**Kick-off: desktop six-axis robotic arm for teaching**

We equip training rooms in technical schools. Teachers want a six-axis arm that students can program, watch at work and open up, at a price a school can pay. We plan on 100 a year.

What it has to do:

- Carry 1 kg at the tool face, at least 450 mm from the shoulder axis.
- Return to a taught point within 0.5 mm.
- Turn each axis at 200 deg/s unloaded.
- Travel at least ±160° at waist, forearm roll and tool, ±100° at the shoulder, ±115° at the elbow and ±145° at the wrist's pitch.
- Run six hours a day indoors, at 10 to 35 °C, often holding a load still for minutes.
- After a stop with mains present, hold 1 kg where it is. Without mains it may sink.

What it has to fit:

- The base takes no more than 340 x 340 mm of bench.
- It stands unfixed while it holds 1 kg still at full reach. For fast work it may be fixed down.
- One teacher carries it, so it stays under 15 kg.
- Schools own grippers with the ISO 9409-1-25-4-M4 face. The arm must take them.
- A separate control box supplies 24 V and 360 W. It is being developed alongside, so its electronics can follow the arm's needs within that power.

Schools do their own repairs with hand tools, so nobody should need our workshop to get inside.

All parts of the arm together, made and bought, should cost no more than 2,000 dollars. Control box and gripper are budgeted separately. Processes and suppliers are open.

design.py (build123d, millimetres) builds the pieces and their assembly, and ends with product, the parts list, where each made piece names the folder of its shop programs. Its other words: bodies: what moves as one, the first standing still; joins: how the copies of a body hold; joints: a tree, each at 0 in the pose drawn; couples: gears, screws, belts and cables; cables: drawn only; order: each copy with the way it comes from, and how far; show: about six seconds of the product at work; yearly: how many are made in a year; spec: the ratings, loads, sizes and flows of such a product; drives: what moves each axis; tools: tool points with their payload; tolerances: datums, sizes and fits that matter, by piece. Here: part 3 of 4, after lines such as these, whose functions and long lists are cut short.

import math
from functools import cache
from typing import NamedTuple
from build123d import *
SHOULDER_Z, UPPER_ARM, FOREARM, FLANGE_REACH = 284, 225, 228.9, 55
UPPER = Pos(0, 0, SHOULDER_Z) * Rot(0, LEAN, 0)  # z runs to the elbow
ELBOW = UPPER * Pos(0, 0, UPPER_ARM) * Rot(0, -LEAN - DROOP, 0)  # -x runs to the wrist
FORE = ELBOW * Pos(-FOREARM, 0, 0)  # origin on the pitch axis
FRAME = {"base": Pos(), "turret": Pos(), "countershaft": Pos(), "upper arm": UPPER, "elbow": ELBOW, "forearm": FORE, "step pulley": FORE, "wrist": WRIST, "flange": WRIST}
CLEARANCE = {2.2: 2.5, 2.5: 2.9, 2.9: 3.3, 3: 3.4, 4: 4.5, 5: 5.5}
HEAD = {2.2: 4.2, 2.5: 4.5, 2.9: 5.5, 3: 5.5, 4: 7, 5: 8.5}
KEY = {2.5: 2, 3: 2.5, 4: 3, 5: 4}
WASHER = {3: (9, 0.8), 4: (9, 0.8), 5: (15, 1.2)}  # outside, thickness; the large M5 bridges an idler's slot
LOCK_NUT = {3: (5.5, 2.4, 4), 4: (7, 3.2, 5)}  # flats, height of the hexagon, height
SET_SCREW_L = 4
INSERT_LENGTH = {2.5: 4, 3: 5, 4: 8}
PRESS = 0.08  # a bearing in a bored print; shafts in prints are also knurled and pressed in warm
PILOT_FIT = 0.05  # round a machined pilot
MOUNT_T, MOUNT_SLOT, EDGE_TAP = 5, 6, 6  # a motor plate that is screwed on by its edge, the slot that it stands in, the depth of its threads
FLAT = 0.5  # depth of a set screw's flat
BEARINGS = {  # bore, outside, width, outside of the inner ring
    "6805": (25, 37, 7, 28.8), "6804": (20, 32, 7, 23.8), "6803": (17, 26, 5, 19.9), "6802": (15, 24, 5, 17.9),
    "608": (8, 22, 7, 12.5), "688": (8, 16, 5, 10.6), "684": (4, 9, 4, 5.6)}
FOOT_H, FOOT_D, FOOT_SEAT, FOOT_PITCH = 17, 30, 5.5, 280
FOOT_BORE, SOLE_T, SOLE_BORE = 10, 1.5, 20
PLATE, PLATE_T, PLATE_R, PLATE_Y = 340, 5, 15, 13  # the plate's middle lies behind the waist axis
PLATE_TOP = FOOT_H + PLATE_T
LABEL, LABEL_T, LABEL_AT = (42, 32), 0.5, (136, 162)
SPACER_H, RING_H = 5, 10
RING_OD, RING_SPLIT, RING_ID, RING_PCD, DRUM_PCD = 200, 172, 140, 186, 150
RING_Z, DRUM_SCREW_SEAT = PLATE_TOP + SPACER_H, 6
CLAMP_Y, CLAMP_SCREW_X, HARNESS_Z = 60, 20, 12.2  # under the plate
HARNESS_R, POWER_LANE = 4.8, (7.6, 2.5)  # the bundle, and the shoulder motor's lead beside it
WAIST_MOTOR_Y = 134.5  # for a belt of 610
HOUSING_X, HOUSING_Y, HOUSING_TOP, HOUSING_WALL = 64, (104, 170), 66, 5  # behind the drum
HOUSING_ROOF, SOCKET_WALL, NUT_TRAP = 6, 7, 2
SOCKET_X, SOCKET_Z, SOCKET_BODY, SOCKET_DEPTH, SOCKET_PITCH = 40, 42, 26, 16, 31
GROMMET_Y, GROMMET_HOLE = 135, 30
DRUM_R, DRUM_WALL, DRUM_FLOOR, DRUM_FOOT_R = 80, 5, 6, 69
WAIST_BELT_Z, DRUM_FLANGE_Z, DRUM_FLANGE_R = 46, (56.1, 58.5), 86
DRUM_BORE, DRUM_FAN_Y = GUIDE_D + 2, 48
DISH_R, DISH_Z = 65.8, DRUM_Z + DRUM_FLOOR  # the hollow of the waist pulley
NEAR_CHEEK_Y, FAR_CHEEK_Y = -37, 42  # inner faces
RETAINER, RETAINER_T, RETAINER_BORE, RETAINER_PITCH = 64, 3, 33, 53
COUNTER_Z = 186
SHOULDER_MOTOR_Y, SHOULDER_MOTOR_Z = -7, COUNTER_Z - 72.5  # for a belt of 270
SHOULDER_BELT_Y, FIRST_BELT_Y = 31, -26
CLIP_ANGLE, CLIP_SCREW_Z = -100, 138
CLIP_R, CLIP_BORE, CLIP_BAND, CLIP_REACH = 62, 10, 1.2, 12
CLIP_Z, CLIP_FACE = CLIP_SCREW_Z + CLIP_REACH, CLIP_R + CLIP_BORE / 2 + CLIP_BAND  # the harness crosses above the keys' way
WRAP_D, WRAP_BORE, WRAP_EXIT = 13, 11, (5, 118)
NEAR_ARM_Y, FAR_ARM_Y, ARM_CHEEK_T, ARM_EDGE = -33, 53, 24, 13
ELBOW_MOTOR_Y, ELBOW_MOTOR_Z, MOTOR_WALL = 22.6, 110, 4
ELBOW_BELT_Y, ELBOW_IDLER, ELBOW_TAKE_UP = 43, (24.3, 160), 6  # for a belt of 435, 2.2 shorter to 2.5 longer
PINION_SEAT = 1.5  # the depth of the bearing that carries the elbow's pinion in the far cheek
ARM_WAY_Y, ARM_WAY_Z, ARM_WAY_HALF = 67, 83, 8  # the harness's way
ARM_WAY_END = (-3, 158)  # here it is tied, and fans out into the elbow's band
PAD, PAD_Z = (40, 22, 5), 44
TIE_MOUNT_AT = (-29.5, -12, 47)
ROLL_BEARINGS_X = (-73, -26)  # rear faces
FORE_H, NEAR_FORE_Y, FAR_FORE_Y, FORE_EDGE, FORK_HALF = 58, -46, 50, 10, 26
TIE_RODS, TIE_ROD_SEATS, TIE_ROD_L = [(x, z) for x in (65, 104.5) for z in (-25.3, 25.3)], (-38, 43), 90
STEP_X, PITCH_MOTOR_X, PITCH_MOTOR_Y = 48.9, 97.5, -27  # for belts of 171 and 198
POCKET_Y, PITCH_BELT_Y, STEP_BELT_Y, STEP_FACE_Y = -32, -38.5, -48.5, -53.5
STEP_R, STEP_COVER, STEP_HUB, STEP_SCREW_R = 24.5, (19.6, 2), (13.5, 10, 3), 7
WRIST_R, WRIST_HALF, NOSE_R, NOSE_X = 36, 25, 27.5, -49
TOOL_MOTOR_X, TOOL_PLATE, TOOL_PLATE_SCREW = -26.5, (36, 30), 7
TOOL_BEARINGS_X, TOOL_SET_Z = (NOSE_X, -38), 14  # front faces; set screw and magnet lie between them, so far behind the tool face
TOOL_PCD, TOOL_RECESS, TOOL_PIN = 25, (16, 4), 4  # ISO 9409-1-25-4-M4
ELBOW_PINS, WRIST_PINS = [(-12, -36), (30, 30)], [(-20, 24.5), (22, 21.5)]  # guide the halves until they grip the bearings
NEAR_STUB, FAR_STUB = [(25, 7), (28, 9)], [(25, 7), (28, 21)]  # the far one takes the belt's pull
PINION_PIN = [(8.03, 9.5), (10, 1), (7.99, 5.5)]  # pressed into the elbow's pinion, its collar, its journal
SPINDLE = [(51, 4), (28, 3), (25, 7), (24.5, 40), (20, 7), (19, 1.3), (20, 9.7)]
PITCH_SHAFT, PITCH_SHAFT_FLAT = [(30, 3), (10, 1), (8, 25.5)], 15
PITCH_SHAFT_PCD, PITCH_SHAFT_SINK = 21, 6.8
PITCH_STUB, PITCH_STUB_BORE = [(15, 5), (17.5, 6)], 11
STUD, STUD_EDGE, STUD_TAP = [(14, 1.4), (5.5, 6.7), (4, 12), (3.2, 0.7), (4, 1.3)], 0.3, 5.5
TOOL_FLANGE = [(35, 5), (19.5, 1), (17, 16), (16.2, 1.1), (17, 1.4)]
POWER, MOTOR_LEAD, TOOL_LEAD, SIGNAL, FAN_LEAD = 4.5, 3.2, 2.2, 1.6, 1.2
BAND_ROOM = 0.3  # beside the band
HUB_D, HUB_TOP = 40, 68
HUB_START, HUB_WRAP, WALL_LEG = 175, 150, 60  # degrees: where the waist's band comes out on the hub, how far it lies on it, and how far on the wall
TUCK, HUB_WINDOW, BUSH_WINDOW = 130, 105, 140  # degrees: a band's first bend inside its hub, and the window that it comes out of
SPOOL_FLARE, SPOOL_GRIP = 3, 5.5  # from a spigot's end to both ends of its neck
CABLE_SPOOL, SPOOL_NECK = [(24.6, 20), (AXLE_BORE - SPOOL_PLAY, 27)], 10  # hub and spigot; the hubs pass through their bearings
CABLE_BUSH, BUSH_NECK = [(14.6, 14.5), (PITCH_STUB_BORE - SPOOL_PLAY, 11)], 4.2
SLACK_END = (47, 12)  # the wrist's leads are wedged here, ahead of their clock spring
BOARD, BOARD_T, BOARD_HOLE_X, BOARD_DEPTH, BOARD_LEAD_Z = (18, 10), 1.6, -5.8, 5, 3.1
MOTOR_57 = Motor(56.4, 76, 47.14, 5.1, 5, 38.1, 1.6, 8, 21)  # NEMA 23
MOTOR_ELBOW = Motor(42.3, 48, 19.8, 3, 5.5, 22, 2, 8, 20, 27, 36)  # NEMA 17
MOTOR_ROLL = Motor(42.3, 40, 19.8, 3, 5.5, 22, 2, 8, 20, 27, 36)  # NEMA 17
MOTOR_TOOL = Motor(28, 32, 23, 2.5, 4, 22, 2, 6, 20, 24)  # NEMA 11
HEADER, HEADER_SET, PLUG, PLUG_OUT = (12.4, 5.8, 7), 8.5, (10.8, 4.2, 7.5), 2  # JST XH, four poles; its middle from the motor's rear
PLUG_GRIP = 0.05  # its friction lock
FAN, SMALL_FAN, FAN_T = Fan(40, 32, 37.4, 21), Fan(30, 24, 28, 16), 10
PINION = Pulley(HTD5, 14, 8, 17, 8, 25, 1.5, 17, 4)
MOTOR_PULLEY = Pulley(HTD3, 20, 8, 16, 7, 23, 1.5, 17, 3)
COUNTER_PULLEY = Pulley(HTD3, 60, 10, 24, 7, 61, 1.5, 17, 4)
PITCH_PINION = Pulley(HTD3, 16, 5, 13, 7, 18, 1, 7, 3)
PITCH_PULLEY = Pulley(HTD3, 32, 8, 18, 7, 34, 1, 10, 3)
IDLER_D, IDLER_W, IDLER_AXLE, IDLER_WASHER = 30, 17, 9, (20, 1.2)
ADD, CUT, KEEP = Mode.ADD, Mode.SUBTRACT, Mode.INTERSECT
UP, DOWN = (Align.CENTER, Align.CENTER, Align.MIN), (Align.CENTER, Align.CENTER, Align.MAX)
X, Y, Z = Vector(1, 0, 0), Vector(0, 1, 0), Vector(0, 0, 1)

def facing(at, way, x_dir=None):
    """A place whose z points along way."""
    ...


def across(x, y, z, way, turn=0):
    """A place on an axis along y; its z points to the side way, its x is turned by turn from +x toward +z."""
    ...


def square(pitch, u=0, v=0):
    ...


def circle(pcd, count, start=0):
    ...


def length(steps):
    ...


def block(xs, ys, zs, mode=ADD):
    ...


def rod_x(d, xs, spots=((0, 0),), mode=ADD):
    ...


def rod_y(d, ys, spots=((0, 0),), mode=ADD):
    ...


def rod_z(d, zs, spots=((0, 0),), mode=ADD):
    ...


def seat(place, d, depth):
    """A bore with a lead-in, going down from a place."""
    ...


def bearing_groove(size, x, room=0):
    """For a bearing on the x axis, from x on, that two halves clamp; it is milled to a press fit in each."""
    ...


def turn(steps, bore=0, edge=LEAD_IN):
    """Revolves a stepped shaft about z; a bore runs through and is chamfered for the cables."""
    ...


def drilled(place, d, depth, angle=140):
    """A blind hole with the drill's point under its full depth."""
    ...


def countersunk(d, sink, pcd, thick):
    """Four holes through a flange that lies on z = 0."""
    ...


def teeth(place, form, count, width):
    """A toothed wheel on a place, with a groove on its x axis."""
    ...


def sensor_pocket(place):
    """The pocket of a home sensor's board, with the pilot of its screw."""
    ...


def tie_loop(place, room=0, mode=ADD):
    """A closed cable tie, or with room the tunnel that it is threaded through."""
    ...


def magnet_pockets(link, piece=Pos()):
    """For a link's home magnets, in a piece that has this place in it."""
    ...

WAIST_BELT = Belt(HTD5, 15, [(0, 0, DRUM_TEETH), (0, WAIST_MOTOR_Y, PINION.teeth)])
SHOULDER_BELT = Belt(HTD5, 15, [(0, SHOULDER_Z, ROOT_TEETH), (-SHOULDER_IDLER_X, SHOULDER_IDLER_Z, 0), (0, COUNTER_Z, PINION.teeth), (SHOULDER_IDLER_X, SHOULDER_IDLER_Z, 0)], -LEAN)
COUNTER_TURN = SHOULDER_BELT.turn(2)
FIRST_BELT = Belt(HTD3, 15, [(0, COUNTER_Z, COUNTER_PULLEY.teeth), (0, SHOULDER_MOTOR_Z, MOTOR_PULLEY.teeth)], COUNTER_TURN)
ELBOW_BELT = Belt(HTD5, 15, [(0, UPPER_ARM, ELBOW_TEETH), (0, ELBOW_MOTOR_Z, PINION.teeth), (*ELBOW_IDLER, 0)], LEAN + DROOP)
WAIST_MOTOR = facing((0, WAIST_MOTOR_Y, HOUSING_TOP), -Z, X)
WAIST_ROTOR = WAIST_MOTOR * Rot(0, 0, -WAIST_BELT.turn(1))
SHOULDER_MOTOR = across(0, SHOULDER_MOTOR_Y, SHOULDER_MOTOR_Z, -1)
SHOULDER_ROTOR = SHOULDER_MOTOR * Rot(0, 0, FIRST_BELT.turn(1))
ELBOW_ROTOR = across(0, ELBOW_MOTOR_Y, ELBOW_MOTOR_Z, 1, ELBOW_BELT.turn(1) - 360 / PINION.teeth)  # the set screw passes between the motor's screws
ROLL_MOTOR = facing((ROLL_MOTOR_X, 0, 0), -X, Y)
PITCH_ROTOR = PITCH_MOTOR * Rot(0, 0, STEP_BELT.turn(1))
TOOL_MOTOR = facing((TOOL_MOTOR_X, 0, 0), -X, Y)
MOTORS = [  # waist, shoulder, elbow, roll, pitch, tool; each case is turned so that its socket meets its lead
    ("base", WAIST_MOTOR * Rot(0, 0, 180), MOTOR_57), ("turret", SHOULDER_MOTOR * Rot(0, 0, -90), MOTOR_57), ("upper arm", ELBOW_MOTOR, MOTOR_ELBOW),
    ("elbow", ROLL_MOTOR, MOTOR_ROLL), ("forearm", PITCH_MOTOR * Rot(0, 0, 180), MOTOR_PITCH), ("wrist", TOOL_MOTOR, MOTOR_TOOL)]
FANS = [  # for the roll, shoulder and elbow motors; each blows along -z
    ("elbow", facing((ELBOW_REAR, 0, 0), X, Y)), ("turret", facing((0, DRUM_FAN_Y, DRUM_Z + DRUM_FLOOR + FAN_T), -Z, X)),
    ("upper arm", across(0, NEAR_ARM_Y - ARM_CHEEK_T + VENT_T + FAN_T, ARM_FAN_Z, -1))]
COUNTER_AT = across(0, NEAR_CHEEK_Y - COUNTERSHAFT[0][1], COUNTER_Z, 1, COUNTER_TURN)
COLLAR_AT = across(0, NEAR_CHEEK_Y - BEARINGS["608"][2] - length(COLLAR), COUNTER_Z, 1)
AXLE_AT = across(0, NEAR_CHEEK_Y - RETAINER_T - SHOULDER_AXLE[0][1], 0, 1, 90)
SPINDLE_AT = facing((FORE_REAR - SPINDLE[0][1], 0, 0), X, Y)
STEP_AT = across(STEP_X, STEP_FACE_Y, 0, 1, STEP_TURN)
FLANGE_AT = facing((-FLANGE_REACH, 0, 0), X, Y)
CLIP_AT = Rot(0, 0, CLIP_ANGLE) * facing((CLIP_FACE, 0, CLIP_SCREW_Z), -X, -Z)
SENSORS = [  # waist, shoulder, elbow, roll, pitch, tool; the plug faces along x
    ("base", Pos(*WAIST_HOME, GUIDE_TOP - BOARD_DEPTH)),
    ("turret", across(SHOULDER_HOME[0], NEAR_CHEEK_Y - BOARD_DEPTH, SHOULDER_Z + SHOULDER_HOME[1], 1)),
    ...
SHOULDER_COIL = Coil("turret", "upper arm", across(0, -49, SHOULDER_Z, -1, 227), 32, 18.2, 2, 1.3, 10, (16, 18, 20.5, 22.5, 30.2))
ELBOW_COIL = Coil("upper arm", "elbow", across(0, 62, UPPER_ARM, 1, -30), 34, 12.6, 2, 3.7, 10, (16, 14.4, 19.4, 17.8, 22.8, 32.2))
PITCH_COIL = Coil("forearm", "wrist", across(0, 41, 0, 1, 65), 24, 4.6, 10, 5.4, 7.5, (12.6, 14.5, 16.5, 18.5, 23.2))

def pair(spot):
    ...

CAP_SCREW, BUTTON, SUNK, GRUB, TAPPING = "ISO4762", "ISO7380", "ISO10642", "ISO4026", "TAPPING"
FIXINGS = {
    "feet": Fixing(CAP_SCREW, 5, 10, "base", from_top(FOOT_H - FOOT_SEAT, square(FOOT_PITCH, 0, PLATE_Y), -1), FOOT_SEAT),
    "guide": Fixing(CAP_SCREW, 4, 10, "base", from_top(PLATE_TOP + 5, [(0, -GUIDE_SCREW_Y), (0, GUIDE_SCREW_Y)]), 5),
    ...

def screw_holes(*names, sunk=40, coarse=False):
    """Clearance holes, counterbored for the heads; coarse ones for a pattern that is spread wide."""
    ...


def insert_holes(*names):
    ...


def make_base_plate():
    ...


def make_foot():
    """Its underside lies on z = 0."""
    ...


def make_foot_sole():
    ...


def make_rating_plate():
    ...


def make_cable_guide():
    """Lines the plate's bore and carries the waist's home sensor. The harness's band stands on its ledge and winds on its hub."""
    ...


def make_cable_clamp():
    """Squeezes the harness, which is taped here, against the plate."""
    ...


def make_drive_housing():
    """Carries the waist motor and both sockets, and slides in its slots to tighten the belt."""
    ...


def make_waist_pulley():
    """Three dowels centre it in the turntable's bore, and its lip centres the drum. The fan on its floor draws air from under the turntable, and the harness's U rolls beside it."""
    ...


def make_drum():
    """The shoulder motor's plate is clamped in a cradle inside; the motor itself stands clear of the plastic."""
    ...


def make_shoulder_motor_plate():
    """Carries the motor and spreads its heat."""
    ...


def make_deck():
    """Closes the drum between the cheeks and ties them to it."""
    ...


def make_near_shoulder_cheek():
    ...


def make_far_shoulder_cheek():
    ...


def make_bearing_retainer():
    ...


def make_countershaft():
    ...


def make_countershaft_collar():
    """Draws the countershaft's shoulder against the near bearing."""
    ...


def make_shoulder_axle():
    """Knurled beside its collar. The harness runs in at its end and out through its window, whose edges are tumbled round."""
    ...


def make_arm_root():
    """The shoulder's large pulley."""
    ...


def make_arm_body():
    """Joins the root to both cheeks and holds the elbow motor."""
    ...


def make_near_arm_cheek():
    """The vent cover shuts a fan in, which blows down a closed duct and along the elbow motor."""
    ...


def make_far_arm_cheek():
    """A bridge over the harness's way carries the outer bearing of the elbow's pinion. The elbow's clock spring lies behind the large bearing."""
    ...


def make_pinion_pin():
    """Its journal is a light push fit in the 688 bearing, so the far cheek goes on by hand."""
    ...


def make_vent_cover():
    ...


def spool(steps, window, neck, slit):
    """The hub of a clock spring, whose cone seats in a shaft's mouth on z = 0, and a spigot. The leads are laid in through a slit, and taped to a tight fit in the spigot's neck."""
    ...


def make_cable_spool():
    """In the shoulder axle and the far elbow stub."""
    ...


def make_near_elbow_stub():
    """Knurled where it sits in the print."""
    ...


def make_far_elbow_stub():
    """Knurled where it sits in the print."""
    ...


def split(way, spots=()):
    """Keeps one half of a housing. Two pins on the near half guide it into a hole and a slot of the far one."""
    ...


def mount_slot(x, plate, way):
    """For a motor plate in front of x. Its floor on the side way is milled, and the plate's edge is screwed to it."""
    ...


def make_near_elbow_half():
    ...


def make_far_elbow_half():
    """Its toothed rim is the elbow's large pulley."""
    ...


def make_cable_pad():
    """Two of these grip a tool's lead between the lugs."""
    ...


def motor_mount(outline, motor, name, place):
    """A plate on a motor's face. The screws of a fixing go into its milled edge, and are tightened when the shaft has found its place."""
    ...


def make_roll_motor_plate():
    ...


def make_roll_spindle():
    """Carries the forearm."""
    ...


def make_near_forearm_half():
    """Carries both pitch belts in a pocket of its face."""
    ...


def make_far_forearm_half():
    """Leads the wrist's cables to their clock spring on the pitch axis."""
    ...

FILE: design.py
def make_pulley_cover():
    """The step pulley's raised hub, which keeps its bearings in."""
    (foot, top, high), rim = STEP_HUB, 0.7
    with BuildPart() as cover:
        with Locations((0, 0, -rim)):
            Cone(top, foot, high - rim, align=DOWN)
            Cylinder(foot, rim, align=UP)
        rod_z(STEP_COVER[0], (0, STEP_COVER[1]))
        rod_z(7.6, (-0.4, STEP_COVER[1]), mode=CUT)  # the E-clip
        rod_z(4.5, (-high, 0), mode=CUT)
        rod_z(CLEARANCE[2.2], (-high, STEP_COVER[1]), pair((STEP_SCREW_R, 0)), CUT)
        rod_z(2, (-high, 0), [(top + 1, 0)], CUT)
    return cover.part


def make_pulley_stud():
    """One screw from inside the fork clamps its flange to the wall."""
    with BuildPart() as stud:
        turn(STUD, edge=STUD_EDGE)
        rod_z(3, (0, STUD_TAP), mode=CUT)  # M3
        drilled(facing((0, 0, 0), -Z), 2.5, STUD_TAP + 1.5)
    return stud.part


# ================================================================ wrist
@cache
def wrist_body():
    """Both halves as one: it holds the tool motor and clamps the flange's two bearings, with a rib between them."""
    plate, room, (front, rear) = TOOL_MOTOR_X - MOUNT_T, MOTOR_TOOL.side / 2 + 0.5, TOOL_BEARINGS_X
    with BuildPart() as wrist:
        rod_y(2 * WRIST_R, (-WRIST_HALF, WRIST_HALF))
        chamfer(wrist.edges().filter_by(GeomType.CIRCLE), 0.5)
        for start, end, step in ((NOSE_X, -44, 0), (-44, -43, 0.5), (-43, 0, 0)):  # a fine groove rings the nose
            with BuildSketch(Plane.YZ.offset(start)):
                Circle(NOSE_R - step)
                Rectangle(2 * (WRIST_HALF - step), 2 * NOSE_R, mode=KEEP)
            extrude(amount=end - start)
        chamfer(wrist.edges().group_by(Axis.X)[0], 1)
        block((16, WRIST_R), (-10, 10), (-WRIST_R, -8), CUT)  # the motor's air
        # inside
        block((plate, TOOL_MOTOR_X + MOTOR_TOOL.head + MOTOR_TOOL.length + 0.5), (-room, room), (-room, room), CUT)
        for way in (-1, 1):  # the heads of the motor's screws
            block((plate - 2.8, plate), (-room, room), (way * (MOTOR_TOOL.holes / 2 - 2.75), way * room), CUT)
        mount_slot(TOOL_MOTOR_X, TOOL_PLATE, 1)
        rod_x(BEARINGS["6803"][1] - 3, (NOSE_X, plate), mode=CUT)
        bearing_groove("6803", front)
        bearing_groove("6803", rear + 1, 2)  # with room behind it for the circlip
    return wrist.part


def make_near_wrist_half():
    with BuildPart() as half:
        add(wrist_body())
        split(-1, WRIST_PINS)
        seat(across(0, -WRIST_HALF, 0, -1), PITCH_SHAFT[0][0] + PILOT_FIT, PITCH_SHAFT[0][1])
        insert_holes("pitch shaft", "nose")
        rod_y(4, (-WRIST_HALF, 0), [(TOOL_SET_Z - FLANGE_REACH, 0)], CUT)  # a key reaches the flange's set screw through here
        screw_holes("wrist halves")
    return half.part


def make_far_wrist_half():
    with BuildPart() as half:
        add(wrist_body())
        split(1, WRIST_PINS)
        seat(across(0, WRIST_HALF, 0, 1), PITCH_STUB[1][0] - PRESS, PITCH_STUB[1][1] - 1)
        rod_y(PITCH_STUB_BORE + 1, (0, WRIST_HALF), mode=CUT)
        sensor_pocket(SENSORS[5][1])
        sensor, (front, rear) = TOOL_SET_Z - FLANGE_REACH, TOOL_BEARINGS_X
        block((sensor - 5.3, sensor + 5.3), (0, 10), (-9.3, 9.3), CUT)
        block((front + BEARINGS["6803"][2], rear), (0, 14), (9, 18.6), CUT)  # the sensor's lead
        block((sensor, 6), (0, 14), (14.4, 18.6), CUT)
        block((0, 12), (0, 19.4), (-2.5, 2.5), CUT)  # the motor's lead, plug and socket
        block((12, 30), (0, 20.3), (-7, 7), CUT)
        block((-3, 7), (0, 18), (0, 18.6), CUT)
        screw_holes("nose", "tool plate")
        insert_holes("wrist halves")
        magnet_pockets("wrist")
    return half.part


def make_pitch_shaft():
    """Its flange is piloted in the wrist, and four screws carry the belt's torque and its overhung pull."""
    top, d = length(PITCH_SHAFT), PITCH_SHAFT[-1][0]
    with BuildPart() as shaft:
        turn(PITCH_SHAFT)
        countersunk(3, PITCH_SHAFT_SINK, PITCH_SHAFT_PCD, PITCH_SHAFT[0][1])
        block((d / 2 - FLAT, d), (-d, d), (top - PITCH_SHAFT_FLAT, top), CUT)
    return shaft.part


def make_pitch_stub():
    """Knurled where it sits in the print."""
    with BuildPart() as stub:
        turn(PITCH_STUB, PITCH_STUB_BORE)
    return stub.part


def make_cable_bush():
    """Lines the pitch stub, and is the spool of its clock spring."""
    with BuildPart() as bush:
        spool(CABLE_BUSH, BUSH_WINDOW, BUSH_NECK, TOOL_LEAD)
    return bush.part


def make_tool_motor_plate():
    with BuildPart() as plate:
        motor_mount(TOOL_PLATE, MOTOR_TOOL, "tool plate", TOOL_MOTOR)
    return plate.part


def make_tool_flange():
    """Its face, on z = 0, is to ISO 9409-1-25-4-M4; its shoulder and a circlip hold it in its bearings."""
    with BuildPart() as flange:
        turn(TOOL_FLANGE)
        rod_z(MOTOR_TOOL.shaft_d, (0, length(TOOL_FLANGE)), mode=CUT)
        seat(facing((0, 0, 0), -Z), *TOOL_RECESS)
        rod_z(4, (0, TOOL_FLANGE[0][1]), circle(TOOL_PCD, 4, 45), CUT)  # M4
        rod_z(TOOL_PIN, (0, TOOL_FLANGE[0][1]), circle(TOOL_PCD, 1, 90), CUT)
        rod_x(3, (0, 10), [(0, TOOL_SET_Z)], CUT)  # M3
        magnet_pockets("flange", FLANGE_AT)
    return flange.part


def make_sensor_board():
    """A Hall switch in the middle, its plug at +x."""
    with BuildPart() as board:
        with BuildSketch():
            Rectangle(*BOARD)
            with Locations((BOARD_HOLE_X, 0)):
                Circle(CLEARANCE[2.2] / 2, mode=CUT)
        extrude(amount=BOARD_T)
    return board.part


# ================================================================ bought parts
def key_socket(z, size, depth):
    with BuildSketch(Plane.XY.offset(z), mode=Mode.PRIVATE) as socket:
        RegularPolygon(size / 2, 6, major_radius=False)
    extrude(socket.sketch, amount=-depth, mode=CUT)


@cache
def make_screw(standard, d, long):
    if standard == GRUB:
        return make_set_screw(d, long)
    with BuildPart() as screw:
        if standard == CAP_SCREW:
            Cylinder(HEAD[d] / 2, d, align=UP)
            chamfer(screw.edges().group_by(Axis.Z)[-1], d / 10)
            key_socket(d, KEY[d], 0.55 * d)
        elif standard == BUTTON:
            Cone(0.95 * d, 0.45 * d, 0.55 * d, align=UP)
            key_socket(0.55 * d, 2, 0.35 * d)
        elif standard == SUNK:
            Cone(d / 2, 1.12 * d, 0.62 * d, align=DOWN)
        else:
            Cylinder(HEAD[d] / 2, 0.83 * d, align=UP)
            fillet(screw.edges().group_by(Axis.Z)[-1], 0.35 * d)
            with Locations((0, 0, 0.83 * d)):
                Box(d, d / 4, d, mode=CUT)
                Box(d / 4, d, d, mode=CUT)
        Cylinder(d / 2, long, align=DOWN)
        if standard == SUNK:
            key_socket(0, KEY[d] - 0.5, 0.45 * d)
    return screw.part


@cache
def make_set_screw(d, long):
    with BuildPart() as screw:
        Cylinder(d / 2, long, align=DOWN)
        key_socket(0, d / 2, 2)
    return screw.part


@cache
def make_sleeve(bore, outside, high, align=UP):
    """Inserts, spacers, rods and magnets."""
    with BuildPart() as sleeve:
        Cylinder(outside / 2, high, align=align)
        if bore:
            Cylinder(bore / 2, high, align=align, mode=CUT)
    return sleeve.part


@cache
def make_dowel(d, long):
    with BuildPart() as dowel:
        Cylinder(d / 2, long, align=UP)
        chamfer(dowel.edges().filter_by(GeomType.CIRCLE), d / 10)
    return dowel.part


@cache
def make_washer(hole, d, thick):
    with BuildPart() as washer:
        Cylinder(d / 2, thick, align=UP)
        fillet(washer.edges().filter_by(GeomType.CIRCLE).sort_by(Axis.Z)[-1], 0.2 * thick)  # the punch rolls one edge over
        Hole(hole / 2)
    return washer.part


@cache
def make_nut(d, flats, high):
    with BuildPart() as nut:
        with BuildSketch():
            RegularPolygon(flats / 2, 6, major_radius=False)
            Circle(d / 2, mode=CUT)
        extrude(amount=high)
    return nut.part


@cache
def make_lock_nut(d):
    flats, hexagon, high = LOCK_NUT[d]
    with BuildPart() as nut:
        add(make_nut(d, flats, hexagon))
        with Locations((0, 0, hexagon)):
            Cone(0.47 * flats, 0.4 * flats, high - hexagon, align=UP)
        rod_z(d, (0, high), mode=CUT)
    return nut.part


@cache
def make_dome_nut():
    with BuildPart() as nut:
        add(make_nut(3, *LOCK_NUT[3][:2]))
        rod_z(5.2, (2.4, 6))
        fillet(nut.edges().group_by(Axis.Z)[-1], 2.4)
        rod_z(3, (0, 3.6), mode=CUT)
    return nut.part


@cache
def make_inner_ring(name):
    bore, _, width, ring = BEARINGS[name]
    with BuildPart() as bearing:
        add(make_sleeve(bore, ring, width))
        chamfer(bearing.edges().filter_by(GeomType.CIRCLE).group_by(SortBy.RADIUS)[0], 0.2)
    return bearing.part


@cache
def make_outer_ring(name):
    """With its shields, which lie a little below the faces."""
    _, outside, width, ring = BEARINGS[name]
    with BuildPart() as bearing:
        rod_z(outside, (0, width))
        rod_z(ring + 0.1, (0, width), mode=CUT)
        for zs in ((0, 0.3), (width - 0.3, width)):
            rod_z((2 * outside + ring) / 3, zs, mode=CUT)
    return bearing.part


def make_e_clip():
    """Open toward +x."""
    with BuildPart() as clip:
        with BuildSketch():
            Circle(7 / 2)
            Circle(STUD[3][0] / 2, mode=CUT)
            Rectangle(7, 2.7, align=(Align.MIN, Align.CENTER), mode=CUT)
        extrude(amount=0.6)
    return clip.part


def make_circlip(groove, lug):
    """DIN 471, as it sits in its groove (diameter, width); its gap is at -y."""
    inner, gap = groove[0] / 2, 3.6
    with BuildPart() as clip:
        with BuildSketch():
            with Locations((0, 0.5)):
                Circle(inner + 2.1)
            with Locations((0, -0.6 * inner)):
                Rectangle(gap + 2 * lug, inner + lug, align=(Align.CENTER, Align.MAX))
            Circle(inner + lug, mode=KEEP)
            Circle(inner, mode=CUT)
            Rectangle(gap, inner + 2 * lug, align=(Align.CENTER, Align.MAX), mode=CUT)
            with Locations(*pair(((gap + lug) / 2, -inner - lug / 4))):
                Circle(lug / 4.5, mode=CUT)
        extrude(amount=groove[1] - 0.1)
    return clip.part


@cache
def make_motor_plug(less=0):
    """As it sits in a socket whose mouth is on z = 0; a rib keys it."""
    wide, thick, long = PLUG[0] - less, PLUG[1] - less, PLUG[2]
    with BuildPart() as plug:
        block((-wide / 2, wide / 2), (-thick / 2, thick / 2), (PLUG_OUT - long, PLUG_OUT))
        block((2, 3.5), (0, thick / 2 + 0.5), (PLUG_OUT - long, PLUG_OUT))
    return plug.part


@cache
def make_motor(motor):
    """The case, with its face on z = 0 and the shaft's side toward +z."""
    front, back = -motor.head, -motor.head - motor.length
    with BuildPart() as case:
        for top, bottom, corner in ((front, front - 7, 2.5), (front - 7, back + 9, 5), (back + 9, back, 2.5)):  # end caps and stator
            with BuildSketch(Plane.XY.offset(bottom)):
                Rectangle(motor.side, motor.side)
                chamfer(vertices(), corner + 1 if motor.side > 30 else corner / 2)
            extrude(amount=top - bottom)
        if motor.head_d:
            rod_z(motor.head_d, (front, 0))
        elif motor.head:
            with BuildSketch():
                RectangleRounded(motor.side, motor.side, 2)
            extrude(amount=front)
        with Locations(motor.socket):
            Box(*HEADER, align=DOWN)
        with Locations(motor.socket):
            add(make_motor_plug(PLUG_GRIP), mode=CUT)
        rod_z(motor.pilot, (0, motor.pilot_h))
        rod_z(motor.shaft_d + 0.1, (-10, motor.pilot_h), mode=CUT)
        rod_z(motor.hole_d, (-motor.hole_depth, 0), square(motor.holes), CUT)
        if motor.hole_d > 3:  # room for the screws' heads and their key
            with BuildSketch(Plane.XY.offset(-motor.hole_depth)):
                with PolarLocations(motor.holes / math.sqrt(2) + 10, 4, 45):
                    SlotCenterToCenter(20, 9.6)
            extrude(amount=-motor.length, mode=CUT)
    return case.part


@cache
def make_motor_shaft(motor):
    """Its flat faces +x."""
    r = motor.shaft_d / 2
    with BuildPart() as shaft:
        rod_z(motor.shaft_d, (-9.9, motor.shaft_l))
        chamfer(shaft.edges().group_by(Axis.Z)[-1], 0.3)
        block((r - FLAT, r), (-r, r), (3, motor.shaft_l), CUT)
    return shaft.part


@cache
def make_pulley(pulley):
    """The hub's end lies on z = 0; set screws along +x and +y."""
    start = pulley.hub_l + pulley.flange_t
    with BuildPart() as wheel:
        rod_z(pulley.hub_d, (0, pulley.hub_l))
        rod_z(pulley.flange_d, (pulley.hub_l, start))
        teeth(Pos(0, 0, start), pulley.form, pulley.teeth, pulley.face)
        rod_z(pulley.flange_d, (start + pulley.face, start + pulley.face + pulley.flange_t))
        rod_z(pulley.bore, (0, 40), mode=CUT)
        rod_x(pulley.screw, (0, pulley.hub_d), [(0, pulley.hub_l / 2)], CUT)
        rod_y(pulley.screw, (0, pulley.hub_d), [(0, pulley.hub_l / 2)], CUT)
    return wheel.part


def pulley_screws(pulley):
    """The places of a pulley's set screws: the first bears on the shaft's flat, the second on its round."""
    top, z = pulley.bore / 2 + SET_SCREW_L, pulley.hub_l / 2
    return facing((top - FLAT, 0, z), X), facing((0, top, z), Y)


def make_belt(belt):
    """Its width is centred on z = 0."""
    form, step = belt.form, belt.length / belt.count
    land, tip, half = -form.land, -form.land - form.groove_depth + 0.15, form.groove_r - 0.12
    with BuildPart() as band:
        with BuildSketch():
            with BuildLine():
                s = 0
                for wrap, span in zip(belt.wraps, belt.spans):
                    ThreePointArc(*[belt.point(s + wrap * k / 2, form.back) for k in range(3)])
                    Line(belt.point(s + wrap, form.back), belt.point(s + wrap + span, form.back))
                    s += wrap + span
            make_face()
            inside = []
            for s in (belt.first + k * step for k in range(belt.count)):
                inside.append(Edge.make_three_point_arc(belt.point(s - half, land), belt.point(s, tip), belt.point(s + half, land)))
                inside.append(Edge.make_line(belt.point(s + half, land), belt.point(s + step - half, land)))
            add(Face(Wire(inside)), mode=CUT)
        extrude(amount=belt.width / 2, both=True)
    return band.part


def make_idler_axle():
    """Stands on z = 0, tapped M5."""
    with BuildPart() as axle:
        rod_z(12, (0, 0.8))
        rod_z(IDLER_AXLE, (0, IDLER_W + 0.4))
        rod_z(5, (0, 12), mode=CUT)
    return axle.part


def make_idler_roller():
    with BuildPart() as roller:
        rod_z(IDLER_D, (0.9, IDLER_W + 0.9))
        rod_z(IDLER_AXLE + 0.1, (0, IDLER_W + 0.5), mode=CUT)
    return roller.part


def make_turntable_outer():
    with BuildPart() as ring:
        rod_z(RING_OD, (0, RING_H))
        chamfer(ring.edges().filter_by(GeomType.CIRCLE), 0.8)
        rod_z(RING_SPLIT, (0, RING_H), mode=CUT)
        with Locations(Pos(0, 0, RING_H / 2)):
            Torus(RING_SPLIT / 2, 3.05, mode=CUT)
        with Locations(*[(x, y, RING_H) for x, y in circle(RING_PCD, 4, 45)]):
            CounterBoreHole(CLEARANCE[4] / 2, 3.9, RING_H - FIXINGS["turntable"].grip)
    return ring.part


def make_turntable_inner():
    with BuildPart() as ring:
        rod_z(RING_SPLIT - 0.6, (0, RING_H))
        rod_z(RING_ID, (0, RING_H), mode=CUT)
        with Locations(Pos(0, 0, RING_H / 2)):
            Torus(RING_SPLIT / 2, 3)
        with Locations(*[facing((x, y, 0), -Z) for x, y in circle(DRUM_PCD, 6, 30)]):
            CounterBoreHole(CLEARANCE[4] / 2, 3.9, RING_H - DRUM_SCREW_SEAT)
    return ring.part


def make_grommet():
    with BuildPart() as grommet:
        rod_z(GROMMET_HOLE + 5, (-1.5, PLATE_T + 1.5))
        rod_z(GROMMET_HOLE + 6, (0, PLATE_T), mode=CUT)
        rod_z(GROMMET_HOLE, (0, PLATE_T))
        rod_z(GROMMET_HOLE - 5, (-2, PLATE_T + 2), mode=CUT)
    return grommet.part


def make_socket(pins):
    """A keyed panel socket; its flange stands on z = 0."""
    with BuildPart() as socket:
        with BuildSketch():
            RectangleRounded(38, 38, 3.5)
            with Locations(*square(SOCKET_PITCH)):
                Circle(CLEARANCE[2.9] / 2, mode=CUT)
        extrude(amount=FIXINGS["sockets"].grip)
        rod_z(SOCKET_BODY, (-SOCKET_DEPTH, 0))
        rod_z(28, (0, 13))
        rod_z(24, (4, 13), mode=CUT)
        block((-1.2, 1.2), (10.5, 12.5), (4, 13))
        rod_z(1.2, (4, 10), [spot for pcd, count in pins for spot in circle(pcd, count)])
    return socket.part


def make_harness_clip():
    """A nylon P-clip; its tab lies on z = 0."""
    centre = [(-CLIP_REACH, CLIP_BORE / 2 + CLIP_BAND)]
    with BuildPart() as clip:
        block((5, -CLIP_REACH), (-5, 5), (0, 2 * CLIP_BAND))
        rod_y(CLIP_BORE + 2 * CLIP_BAND, (-5, 5), centre)
        rod_y(CLIP_BORE, (-5, 5), centre, CUT)
        rod_z(4.4, (0, 2 * CLIP_BAND), mode=CUT)
    return clip.part


def make_cable_tie():
    with BuildPart() as tie:
        tie_loop(Pos())
    return tie.part


def make_tie_mount():
    with BuildPart() as mount:
        block((-5, 5), (-5, 5), (0, 5))
        block((-5, 5), (-2, 2), (1.5, 3.2), CUT)
    return mount.part


def make_fan_frame(fan):
    with BuildPart() as frame:
        with BuildSketch():
            RectangleRounded(fan.side, fan.side, 3)
            Circle(fan.bore / 2, mode=CUT)
        extrude(amount=FAN_T)
        rod_z(fan.hub, (0, 2))
        with PolarLocations((fan.hub + fan.bore) / 4, 3):
            Box((fan.bore - fan.hub) / 2 + 1, 3, 2, align=UP)
        rod_z(3.5, (0, FAN_T), square(fan.holes), CUT)
        rod_z(3, (2, 8))
    return frame.part


def make_fan_rotor(fan):
    with BuildPart() as rotor:
        with Locations(*[Rot(0, 0, 360 * k / 7) * Pos(fan.side / 3, 0, 6) * Rot(35, 0, 0) for k in range(7)]):
            Box(fan.side / 4, fan.side / 4 - 1, 0.9)
        rod_z(fan.bore - 1.2, (2.4, 9.5), mode=KEEP)
        rod_z(fan.hub, (2.1, 9.5))
        rod_z(3.1, (2, 8.1), mode=CUT)
    return rotor.part


# ================================================================ harness
class Station(NamedTuple):
    body: str
    at: Vector
    way: Vector


class Lead(NamedTuple):
    d: float
    socket: int  # the side of its socket
    right: float  # its place in the round bundle
    up: float
    out: float = 0  # and in the flat band, whose thin leads are twisted in pairs and drawn side by side
    high: float = 0


def corner(body, x, y, z, radius=0):
    return body, (FRAME[body] * Pos(x, y, z)).position, radius


def bends(corners):
    """For each corner of a route, the stations at the start, middle and end of its bend."""
    (first, start, _), (last, end, _) = corners[0], corners[-1]
    out = [[Station(first, start, (corners[1][1] - start).normalized())]]
    for (_, before, _), (body, at, radius), (_, after, _) in zip(corners, corners[1:], corners[2:]):
        a, b = (at - before).normalized(), (after - at).normalized()
        half = math.radians(a.get_angle(b)) / 2
        reach, bulge = radius * math.tan(half), radius * (1 / math.cos(half) - 1)
        out.append([Station(body, at - a * reach, a), Station(body, at + (b - a).normalized() * bulge, (a + b).normalized()), Station(body, at + b * reach, b)])
    return out + [[Station(last, end, (end - corners[-2][1]).normalized())]]


def on_clip(along):
    return tuple((Rot(0, 0, CLIP_ANGLE) * Pos(CLIP_R, along, CLIP_Z)).position)


BUNDLE_R = 15
RISER = on_clip(-26)[:2]
NECK_DEPTH, BUSH_NECK_Y = CABLE_SPOOL[1][1] - SPOOL_GRIP, PITCH_COIL.spool.position.Y - CABLE_BUSH[1][1] + SPOOL_GRIP
BASE_RUN = bends([corner("base", 0, CLAMP_Y, HARNESS_Z), corner("base", 0, 0, HARNESS_Z, BUNDLE_R + 2.5), corner("base", 0, 0, DISH_Z)])[:-1]
TURRET_RUN = bends([
    corner("turret", *RISER, 90), corner("turret", *RISER, CLIP_Z, BUNDLE_R),
    corner("turret", *on_clip(28), 25), corner("turret", 52, -38, 128, 25), corner("turret", 52, *WRAP_EXIT, BUNDLE_R),
    corner("turret", 98, *WRAP_EXIT, BUNDLE_R), corner("turret", 85, -40, 157, 40), corner("turret", 45, -81, 188, 60), corner("turret", 6, -87, 236, BUNDLE_R),  # outside, in its wrap
    corner("turret", 2, -69, 244)])
ARM_RUN = bends([
    ("upper arm", (SHOULDER_COIL.spool * Pos(0, 0, -NECK_DEPTH)).position, 0), corner("upper arm", 0, 9, 0, BUNDLE_R),
    corner("upper arm", 0, 9, ARM_WAY_Z, BUNDLE_R), corner("upper arm", 0, ARM_WAY_Y, ARM_WAY_Z, BUNDLE_R), corner("upper arm", ARM_WAY_END[0], ARM_WAY_Y, ARM_WAY_END[1])])
ELBOW_RUN = [[Station("elbow", (ELBOW_COIL.spool * Pos(0, 0, -NECK_DEPTH)).position, -Y)]]
WRAP_BENDS = slice(5, 9)


def make_spiral_wrap():
    arcs = TURRET_RUN[WRAP_BENDS]
    start, end = Vector(DRUM_R - DRUM_WALL - 2, *WRAP_EXIT), TURRET_RUN[WRAP_BENDS.stop][0].at
    with BuildPart() as wrap:
        with BuildLine() as path:
            for arc, behind in zip(arcs, [start] + [arc[2].at for arc in arcs]):
                Line(behind, arc[0].at)
                ThreePointArc(*[station.at for station in arc])
            Line(arcs[-1][2].at, end)
        with BuildSketch(Plane(start, z_dir=X)):
            Circle(WRAP_D / 2)
            Circle(WRAP_BORE / 2, mode=CUT)
        sweep(path=path.wire())
        for k in range(2, 18):
            with BuildSketch(Plane(path.wire() @ (k / 19), z_dir=path.wire() % (k / 19))):
                Circle(WRAP_D / 2 + 1)
                Circle(WRAP_D / 2 - 0.5, mode=CUT)
            extrude(amount=0.9, mode=CUT)
    return wrap.part


def swung(place, radius, angle):
    """A place moved on along its y axis, round a bend to the left; to the right if both are negative."""
    return place * Pos(-radius, 0, 0) * Rot(0, 0, angle) * Pos(radius, 0, 0)


def band(hub, tuck, arcs):
    """(body, place) along a flat band, with z across it: out of the window of a hub, and on from there by arcs (body, radius, angle)."""
    inner = arcs[0][0]
    places = [(inner, swung(hub, tuck, -TUCK))]
    for body, radius, angle in [(inner, tuck, TUCK), *arcs]:
        steps, start = math.ceil(abs(angle) / 45), places[-1][1]
        places += [(body, swung(start, radius, angle * (k + 1) / steps)) for k in range(steps)]
    return places


def waist_band():
    """From the base to the turret."""
    inner, outer = (HUB_D + POWER) / 2, DISH_R - POWER / 2
    return band(Rot(0, 0, HUB_START) * Pos(inner, 0, DISH_Z + BAND_ROOM), BUNDLE_R, [("base", inner, HUB_WRAP), ("turret", (inner - outer) / 2, -180), ("turret", -outer, -WALL_LEG)])


def coil_band(coil):
    """From the spool to the chamber's wall."""
    arcs = [(coil.link if k else coil.turns, (a + b) / 2, 180) for k, (a, b) in enumerate(zip(coil.radii, coil.radii[1:]))]
    return band(coil.start * Pos(coil.radii[0], 0, -coil.edge), coil.tuck, arcs)


def in_band(lead, places, sense):
    return [Station(body, (place * Pos(lead.out, 0, lead.high)).position, place.y_axis.direction * sense) for body, place in places[::sense]]


def lane(lead, run, roll):
    """One lead's stations beside the middle of a run, at whose start the bundle is rolled so far."""
    way, out = run[0][0].way, []
    offset = (facing((0, 0, 0), way, X) * Rot(0, 0, roll) * Pos(lead.right, lead.up, 0)).position
    for station in (s for arc in run for s in arc):
        if way.cross(station.way).length > 1e-6:
            offset = offset.rotate(Axis((0, 0, 0), way.cross(station.way)), way.get_angle(station.way))
        way = station.way
        out.append(Station(station.body, station.at + offset, way))
    return out


def drawn(d, finish, stations):
    stations = [s for s, after in zip(stations, stations[1:]) if (after.at - s.at).length > 1] + stations[-1:]
    return {"d": d, "finish": finish, "through": [[s.body, [round(v, 2) for v in s.at], [round(v, 4) for v in s.way]] for s in stations]}


def route(corners):
    return [station for arc in bends(corners) for station in arc]


def joined(d, stretches):
    """Stretches of a lead, with a bend, a straight and a bend from each to the next."""
    radius, out = max(3.2 * d, 6), stretches[0]
    for stretch in stretches[1:]:
        a, b, ahead, behind = out[-1], stretch[0], radius, radius
        for _ in range(20):  # each corner settles at its bend's tangent length
            start, end = a.at + a.way * ahead, b.at - b.way * behind
            ahead, behind = (radius * math.tan(math.radians(s.way.get_angle(end - start)) / 2) + 0.01 for s in (a, b))
        out = out + route([(a.body, a.at, 0), (a.body, start, radius), (b.body, end, radius), (b.body, b.at, 0)])[2:-2] + stretch
    return out


WAIST_BAND, SHOULDER_BAND, ELBOW_BAND, PITCH_BAND = waist_band(), *map(coil_band, (SHOULDER_COIL, ELBOW_COIL, PITCH_COIL))
AT_GUIDE, AT_DISH, AT_WRAP, AT_ROOT, AT_CHEEK, AT_STUB = 1, 2, 3, 5, 6, 8  # where leads leave the trunk, in stretches


def trunk(lead):
    """A lead's stretches from the clamp to the elbow: round within the links, flat at the joints."""
    arm = lane(lead, ARM_RUN, 150)
    return [lane(lead, BASE_RUN, 0), in_band(lead, WAIST_BAND, 1), lane(lead, TURRET_RUN, 60), in_band(lead, SHOULDER_BAND, -1),
            arm[:4], arm[4:], in_band(lead, ELBOW_BAND, -1), lane(lead, ELBOW_RUN, 120)]


def cable(lead, leaves, run, corners, finish="black rubber", beyond=()):
    """From a socket down through the plate, along the trunk to where it leaves, straight on by run, and then by its own corners."""
    d, socket, right, up, *_ = lead
    radius, shared = 3.3 * d, joined(d, trunk(lead)[:leaves])
    x, pin = socket * SOCKET_X + right * 0.8, up * 0.8
    head = route([corner("base", x, HOUSING_Y[1] - SOCKET_DEPTH, SOCKET_Z + pin), corner("base", x, GROMMET_Y - pin, SOCKET_Z + pin, radius), corner("base", x, GROMMET_Y - pin, HARNESS_Z + up - 1.7 * d, radius),
                  corner("base", right, CLAMP_Y + 25, HARNESS_Z + up, 2 * radius), ("base", shared[0].at, 0)])
    end = shared[-1]
    tail = route([(end.body, end.at, 0), (end.body, end.at + end.way * run, radius), *[corner(*c, radius) for c in corners]])
    return drawn(d, finish, head[:-1] + shared + tail[1:] + list(beyond))


def plug(k, out=0):
    """The mouth of home sensor k's plug, or a point so far in front of it."""
    body, place = SENSORS[k]
    return body, *(place * Pos(BOARD[0] / 2 + out, 0, BOARD_LEAD_Z)).position


def motor_plug(k, out=0):
    """The back of motor k's plug, or a point so far behind it."""
    body, place, motor = MOTORS[k]
    return body, *(place * motor.socket * Pos(0, 0, PLUG_OUT + out)).position


LOOP_X, LOOP_R, LOOP_ANGLES, LOOP_FEED = -47, 9.6, (45, 150), 24.2  # the loop has 30 degrees of roll to spare at each end
LOOP_EXIT, DIVE_RUN = 1.4, 8  # a lead leaves its leg so many bend radii before the window, and reaches the bore's line one radius and this far along
ELBOW_FEED = ELBOW_RUN[0][0].at.Y - LOOP_FEED  # from the spool's neck to where the leads fan out


def round_spindle(body, r, x, arc, heading):
    """A station at the radius r, so far round from +y toward -z; its heading turns from that way round toward +x."""
    place = ELBOW * Rot(-math.degrees(arc / r), 0, 0) * Pos(x, r, 0) * Rot(0, 180 - heading, 0)
    return Station(body, place.position, place.z_axis.direction)


def wrist_cable(lead, r, wider, y, z, onward, in_wrist=()):
    """Passes the roll joint in a U that rolls round the spindle at half its speed, then goes in at its window, aslant between the U's legs, and along its bore; to the wrist, through the pitch's clock spring."""
    u, bend, feed = LOOP_R + wider, 3 * lead.d, LOOP_FEED + wider
    start, end = (r * math.radians(a) for a in LOOP_ANGLES)
    leg, turned = [start + (end - start) * k / 4 for k in range(5)], [(t, math.cos(math.radians(t)), math.sin(math.radians(t))) for t in (45, 90, 135)]
    loop = [round_spindle("elbow", r, LOOP_X - u, arc, 0) for arc in leg[1:]]
    loop += [round_spindle("elbow", r, LOOP_X - u * c, end + u * s, t) for t, c, s in turned]
    loop += [round_spindle("forearm", r, LOOP_X + u, arc, 180) for arc in (*leg[:0:-1], LOOP_EXIT * bend - z)]
    loop += [round_spindle("forearm", r, LOOP_X + u - bend * (1 - c), bend * (LOOP_EXIT - s) - z, 180 + t) for t, c, s in turned[:1]]
    dive = loop[-1].at + loop[-1].way * bend
    inside = route([("forearm", loop[-1].at, 0), ("forearm", dive, bend), corner("forearm", FOREARM + LOOP_X + u - bend - DIVE_RUN, y, z, bend), *rounded(lead, [("forearm", 140, y, z), *onward])])
    if in_wrist:
        inside = joined(lead.d, [inside, in_band(lead, PITCH_BAND, -1), route(rounded(lead, in_wrist))])
    entry, level = r / math.sqrt(2), feed - r * math.sqrt(2)
    corners = [("elbow", -22, feed, level), ("elbow", LOOP_X - u, feed, level), ("elbow", LOOP_X - u, entry, -entry)]
    return cable(lead, AT_STUB, ELBOW_FEED - wider, corners, beyond=loop + inside[1:])


def rounded(lead, spots):
    """Corners of a lead's usual radius, where a spot names none."""
    return [corner(*(*spot, 3.3 * lead.d)[:5]) for spot in spots]


def slack_loop(y, z, radius):
    return [("forearm", 121, y - 18.5, z), *[("forearm", x, y, z, radius) for x, z in ((80, 1), (56, 1), (56, 30), (72, 62), (35, 62), (SLACK_END[0], 30), SLACK_END)]]


def to_fan(z):
    return [("elbow", *spot) for spot in ((18, 23.5, z - 11), (58.6, 23.5, z - 11), (58.6, -29.3, z - 1), (70, -27, z - 12), (70, -FAN.side / 2, z - 14))]


def round_gearbox(way):
    """From the harness's way to an upper flat of the elbow motor."""
    return [("upper arm", way * x, y, z) for x, y, z in ((9, 11, 89), (21.5, 11, 99), (21, 9, 120), (18, -9, 124.6))]


def to_small_fan(side):
    return [(link, x, y + side, z) for link, x, y, z in round_gearbox(-1)] + [("upper arm", x + side, y, z) for x, y, z in ((-3, -22, 139), (0, -39, 139), (0, -39, 152), (0, -43, 158.5))]


def to_drum_fan(side):
    return [("turret", x, y, DISH_Z + 1.5 + side) for x, y in ((-50, -20), (-35, DRUM_FAN_Y), (-FAN.side / 2, DRUM_FAN_Y))]


FAN_PAIR = [(0.65, "red plastic"), (-0.65, "black plastic")]

CABLES = [
    drawn(POWER, "black rubber", route([corner("base", -SOCKET_X + 6, HOUSING_Y[1] - SOCKET_DEPTH, SOCKET_Z), corner("base", -SOCKET_X + 6, WAIST_MOTOR_Y, SOCKET_Z, 16),
                                        corner("base", -SOCKET_X + 6, WAIST_MOTOR_Y, HOUSING_TOP + 10, 30), corner(*motor_plug(0, 20), 30), corner(*motor_plug(0))])),  # waist motor
    cable(Lead(POWER, -1, *POWER_LANE, 0, 21.6), AT_DISH, 8, [("turret", -50, -20, 65), ("turret", -26, 24, 65), motor_plug(1, 15), motor_plug(1)]),  # shoulder motor
    cable(Lead(MOTOR_LEAD, -1, -1, -3, 0, 17.7), AT_ROOT, 58, round_gearbox(1) + [("upper arm", 16.5, -32, 126.1), motor_plug(2)]),  # elbow motor
    cable(Lead(MOTOR_LEAD, -1, 2.2, -2.3, 0, 14.5), AT_STUB, ELBOW_FEED, [motor_plug(3)]),  # roll motor
    wrist_cable(Lead(MOTOR_LEAD, -1, 3.1, 0.8, 0, 11.3), 19.1, 0, 1, -1.7, [("forearm", 121, 16.5, -2), ("forearm", 90, 31, -2), motor_plug(4, 21), motor_plug(4)]),  # pitch motor
    wrist_cable(Lead(TOOL_LEAD, -1, -3.5, -1.1, -0.5, 8.6), 15.8, 0, 1, 1.7, slack_loop(35, 1.7, 10.5), [("wrist", 0, BUSH_NECK_Y, -0.8), motor_plug(5, 15.5), motor_plug(5)]),  # tool motor
    cable(Lead(SIGNAL, 1, -3.5, 3.9), AT_GUIDE, 6.2, [plug(0, 8), plug(0)]),
    cable(Lead(SIGNAL, 1, 1.2, 3.8, 0.8, 0.7), AT_WRAP, 7, [("turret", 2, -50, 240), plug(1, 7), plug(1)]),
    cable(Lead(SIGNAL, 1, -1.8, 2.4, -0.8, 3.3), AT_CHEEK, 3, [("upper arm", -2, 55, 186), plug(2, 8), plug(2)]),
    cable(Lead(SIGNAL, 1, -3.9, 0.8, 0.8, 7.3), AT_STUB, ELBOW_FEED - 0.8, [("elbow", -20, 24.5, 8), ("elbow", -42, 22, 11), ("elbow", -50, 16, 15.5), plug(3, 6), plug(3)]),
    wrist_cable(Lead(SIGNAL, 1, -0.7, 1.2, -0.8, 4.9), 13.3, 0.8, -2.5, -0.9, [("forearm", 121, 14.6, -4.6), ("forearm", 84, 28, -4.8), ("forearm", 54, 28.5, -4.8), plug(4, 11), plug(4)]),
    wrist_cable(Lead(SIGNAL, 1, -2.3, 0.5, -0.8, 6.5), 13.3, -0.8, -2.5, 0.9, slack_loop(32.8, 4.2, 5.3),
                [("wrist", -0.3, BUSH_NECK_Y, 1.2), ("wrist", -0.6, 16.2, 1.4), ("wrist", 4.5, 15.5, 17), ("wrist", -6, 11, 17.3), plug(5, 8.3), plug(5)]),
    *[cable(Lead(FAN_LEAD, 1, 0.5 + side, 2.5, 0.8, 5.25 + side), AT_STUB, ELBOW_FEED, to_fan(side), finish) for side, finish in FAN_PAIR],
    *[cable(Lead(FAN_LEAD, 1, 3.3 + side, 3.9, -0.8, 1.2 + side), AT_DISH, 8, to_drum_fan(side), finish) for side, finish in FAN_PAIR],
    *[cable(Lead(FAN_LEAD, 1, -0.9 - side, 3.9, 0.8, 2.75 + side), AT_ROOT, 62 + side, to_small_fan(side), finish) for side, finish in FAN_PAIR],
]


# ================================================================ assembly
def screws(size):
    """Every screw of one size, in the order of FIXINGS."""
    return [FRAME[f.body] * place * Pos(0, 0, WASHER[f.d][1] if f.washer else 0) * make_screw(f.standard, f.d, f.length) for f in FIXINGS.values() if f.size == size for place in f.places]


def washers(d):
    washer = make_washer(d + (0.2 if d == 3 else 0.3), *WASHER[d])
    return [FRAME[f.body] * place * washer for f in FIXINGS.values() if f.washer and f.d == d for place in f.places]


def inserts(d):
    insert = make_sleeve(d, d + 1, INSERT_LENGTH[d], DOWN)
    return [FRAME[f.body] * place * Pos(0, 0, -f.grip) * insert for f in FIXINGS.values() if f.hosts and f.d == d for place in f.places]


def placed(places, piece):
    return [FRAME[body] * place * piece for body, place in places]


BEARING_PLACES = {  # the face on z = 0 of each
    "6805": [("turret", across(0, NEAR_CHEEK_Y - RETAINER_T, SHOULDER_Z, -1)), ("turret", across(0, FAR_CHEEK_Y + RETAINER_T, SHOULDER_Z, 1)),
             ("upper arm", across(0, NEAR_ARM_Y, UPPER_ARM, -1)), ("upper arm", across(0, FAR_ARM_Y, UPPER_ARM, 1)), ("elbow", facing((ROLL_BEARINGS_X[0], 0, 0), -X))],
    "608": [("turret", across(0, NEAR_CHEEK_Y, COUNTER_Z, -1)), ("turret", across(0, FAR_CHEEK_Y, COUNTER_Z, 1))],
    "6804": [("elbow", facing((ROLL_BEARINGS_X[1], 0, 0), -X))],
    "688": [("forearm", across(0, -FORK_HALF, 0, -1)), ("upper arm", across(0, FAR_ARM_Y + PINION_SEAT, ELBOW_MOTOR_Z, 1))],
    "6802": [("forearm", across(0, FORK_HALF, 0, 1))],
    "684": [("forearm", STEP_AT * Pos(0, 0, STEP_COVER[1] + k * BEARINGS["684"][2])) for k in (2, 1, 0)],
    "6803": [("wrist", facing((x, 0, 0), X)) for x in TOOL_BEARINGS_X]}
PULLEY_PLACES = {
    PINION: [("base", WAIST_ROTOR * Pos(0, 0, HOUSING_TOP - WAIST_BELT_Z - PINION.belt_z)), ("turret", across(0, SHOULDER_BELT_Y - PINION.belt_z, COUNTER_Z, 1, COUNTER_TURN)),
             ("upper arm", ELBOW_ROTOR * Pos(0, 0, ELBOW_BELT_Y - ELBOW_MOTOR_Y - PINION.belt_z))],
    MOTOR_PULLEY: [("turret", SHOULDER_ROTOR * Pos(0, 0, SHOULDER_MOTOR_Y - FIRST_BELT_Y - MOTOR_PULLEY.belt_z))],
    COUNTER_PULLEY: [("turret", across(0, FIRST_BELT_Y + COUNTER_PULLEY.belt_z, COUNTER_Z, -1, COUNTER_TURN))],
    PITCH_PINION: [("forearm", PITCH_ROTOR * Pos(0, 0, PITCH_MOTOR_Y - STEP_BELT_Y - PITCH_PINION.belt_z))],
    PITCH_PULLEY: [("wrist", across(0, PITCH_BELT_Y - PITCH_PULLEY.belt_z, 0, 1, -90))]}


def pulleys(pulley):
    return placed(PULLEY_PLACES[pulley], make_pulley(pulley))


def set_screws(d):
    return [FRAME[body] * place * at * make_set_screw(d, SET_SCREW_L) for pulley, places in PULLEY_PLACES.items() if pulley.screw == d for body, place in places for at in pulley_screws(pulley)]


def motor_case(k):
    body, place, motor = MOTORS[k]
    return FRAME[body] * place * make_motor(motor)


def inner_rings(name):
    return placed(BEARING_PLACES[name], make_inner_ring(name))


def outer_rings(name):
    return placed(BEARING_PLACES[name], make_outer_ring(name))


if __name__ == "__main__":
    foot, sole, grommet, spacer, pad = make_foot(), make_foot_sole(), make_grommet(), make_sleeve(4.3, 8, SPACER_H), make_cable_pad()
    retainer, cable_spool = make_bearing_retainer(), make_cable_spool()
    assembly = Compound(children=[
        Pos(0, 0, FOOT_H) * make_base_plate(),  # Base plate-1
        Pos(*LABEL_AT, PLATE_TOP) * make_rating_plate(),  # Rating plate-1
        *[Pos(x, y, SOLE_T) * foot for x, y in square(FOOT_PITCH, 0, PLATE_Y)],  # Foot
        *[Pos(x, y, 0) * sole for x, y in square(FOOT_PITCH, 0, PLATE_Y)],  # Foot sole
        *[Pos(x, y, FOOT_H) * grommet for x, y in pair((SOCKET_X, GROMMET_Y))],  # Grommet
        *[Pos(x, y, PLATE_TOP) * spacer for x, y in circle(RING_PCD, 4, 45)],  # Turntable spacer
        Pos(0, 0, RING_Z) * make_turntable_outer(),  # Turntable outer ring-1
        Pos(0, 0, RING_Z) * make_turntable_inner(),  # Turntable inner ring-1
        Pos() * make_cable_guide(),  # Cable guide-1
        Pos() * make_cable_clamp(),  # Cable clamp-1
        Pos() * make_drive_housing(),  # Drive housing-1
        across(-SOCKET_X, HOUSING_Y[1], SOCKET_Z, 1) * make_socket([(5, 3), (11.5, 9), (18, 14)]),  # Motor power socket-1
        across(SOCKET_X, HOUSING_Y[1], SOCKET_Z, 1) * make_socket([(6, 3), (16, 9)]),  # Sensor socket-1
        motor_case(0),  # Stepper 57-1
        WAIST_ROTOR * make_motor_shaft(MOTOR_57),  # Stepper 57 shaft-1
        Pos(0, 0, WAIST_BELT_Z) * make_belt(WAIST_BELT),  # Waist belt-1
        Pos() * make_waist_pulley(),  # Waist pulley-1
        Pos() * make_drum(),  # Drum-1
        Pos() * make_deck(),  # Deck-1
        Pos() * make_near_shoulder_cheek(),  # Near shoulder cheek-1
        Pos() * make_far_shoulder_cheek(),  # Far shoulder cheek-1
        across(0, NEAR_CHEEK_Y, SHOULDER_Z, -1) * retainer,  # Bearing retainer-1
        across(0, FAR_CHEEK_Y, SHOULDER_Z, 1) * retainer,  # Bearing retainer-2
        SHOULDER_MOTOR * make_shoulder_motor_plate(),  # Shoulder motor plate-1
        motor_case(1),  # Stepper 57-2
        SHOULDER_ROTOR * make_motor_shaft(MOTOR_57),  # Stepper 57 shaft-2
        COUNTER_AT * make_countershaft(),  # Countershaft-1
        COLLAR_AT * make_countershaft_collar(),  # Countershaft collar-1
        across(0, FIRST_BELT_Y, 0, -1) * make_belt(FIRST_BELT),  # Countershaft belt-1
        across(0, SHOULDER_BELT_Y, 0, -1) * make_belt(SHOULDER_BELT),  # Shoulder belt-1
        CLIP_AT * make_harness_clip(),  # Harness clip-1
        *[WAIST_MOTOR * Pos(u, v, HOUSING_ROOF - NUT_TRAP) * make_lock_nut(4) for u, v in square(MOTOR_57.holes)],  # Lock nut M4
        CLIP_AT * Pos(0, 0, 2 * CLIP_BAND) * make_lock_nut(4),  # Lock nut M4
        Pos() * make_spiral_wrap(),  # Spiral wrap-1
        UPPER * AXLE_AT * make_shoulder_axle(),  # Shoulder axle-1
        UPPER * make_arm_root(),  # Arm root-1
        UPPER * make_arm_body(),  # Arm body-1
        UPPER * make_near_arm_cheek(),  # Near arm cheek-1
        UPPER * make_far_arm_cheek(),  # Far arm cheek-1
        UPPER * make_vent_cover(),  # Vent cover-1
        motor_case(2),  # Elbow gearmotor-1
        UPPER * ELBOW_ROTOR * make_motor_shaft(MOTOR_ELBOW),  # Elbow gearmotor shaft-1
        UPPER * across(0, FAR_ARM_Y - PINION_PIN[0][1], ELBOW_MOTOR_Z, 1) * make_pinion_pin(),  # Pinion pin-1
        UPPER * across(0, ELBOW_BELT_Y, 0, -1) * make_belt(ELBOW_BELT),  # Elbow belt-1
        ELBOW * make_near_elbow_half(),  # Near elbow half-1
        ELBOW * make_far_elbow_half(),  # Far elbow half-1
        ELBOW * across(0, NEAR_ARM_Y - NEAR_STUB[0][1], 0, 1) * make_near_elbow_stub(),  # Near elbow stub-1
        ELBOW * across(0, FAR_ARM_Y + FAR_STUB[0][1], 0, -1) * make_far_elbow_stub(),  # Far elbow stub-1
        *[ELBOW * facing((way * 0.5, 0, PAD_Z + PAD[1] / 2), X * way, Y) * pad for way in (-1, 1)],  # Cable pad
        ELBOW * Pos(*TIE_MOUNT_AT) * make_tie_mount(),  # Tie mount-1
        motor_case(3),  # Roll gearmotor-1
        ELBOW * ROLL_MOTOR * make_motor_shaft(MOTOR_ROLL),  # Roll gearmotor shaft-1
        ELBOW * ROLL_MOTOR * make_roll_motor_plate(),  # Roll motor plate-1
        *placed(FANS[:2], make_fan_frame(FAN)),  # Fan
        *placed(FANS[:2], make_fan_rotor(FAN)),  # Fan rotor
        UPPER * FANS[2][1] * make_fan_frame(SMALL_FAN),  # Small fan-1
        UPPER * FANS[2][1] * make_fan_rotor(SMALL_FAN),  # Small fan rotor-1
        FORE * SPINDLE_AT * make_roll_spindle(),  # Roll spindle-1
        FORE * SPINDLE_AT * Pos(0, 0, length(SPINDLE[:5])) * make_circlip(SPINDLE[5], 4),  # Circlip-1
        FORE * make_near_forearm_half(),  # Near forearm half-1
        FORE * make_far_forearm_half(),  # Far forearm half-1
        *[FORE * across(x, TIE_ROD_SEATS[0] - 3, z, -1) * make_sleeve(0, 3, TIE_ROD_L, DOWN) for x, z in TIE_RODS],  # Tie rod
        *[FORE * across(x, TIE_ROD_SEATS[0], z, -1) * make_dome_nut() for x, z in TIE_RODS],  # Dome nut M3
        *[FORE * across(x, TIE_ROD_SEATS[1], z, 1) * make_lock_nut(3) for x, z in TIE_RODS],  # Lock nut M3
        motor_case(4),  # Pitch stepper-1
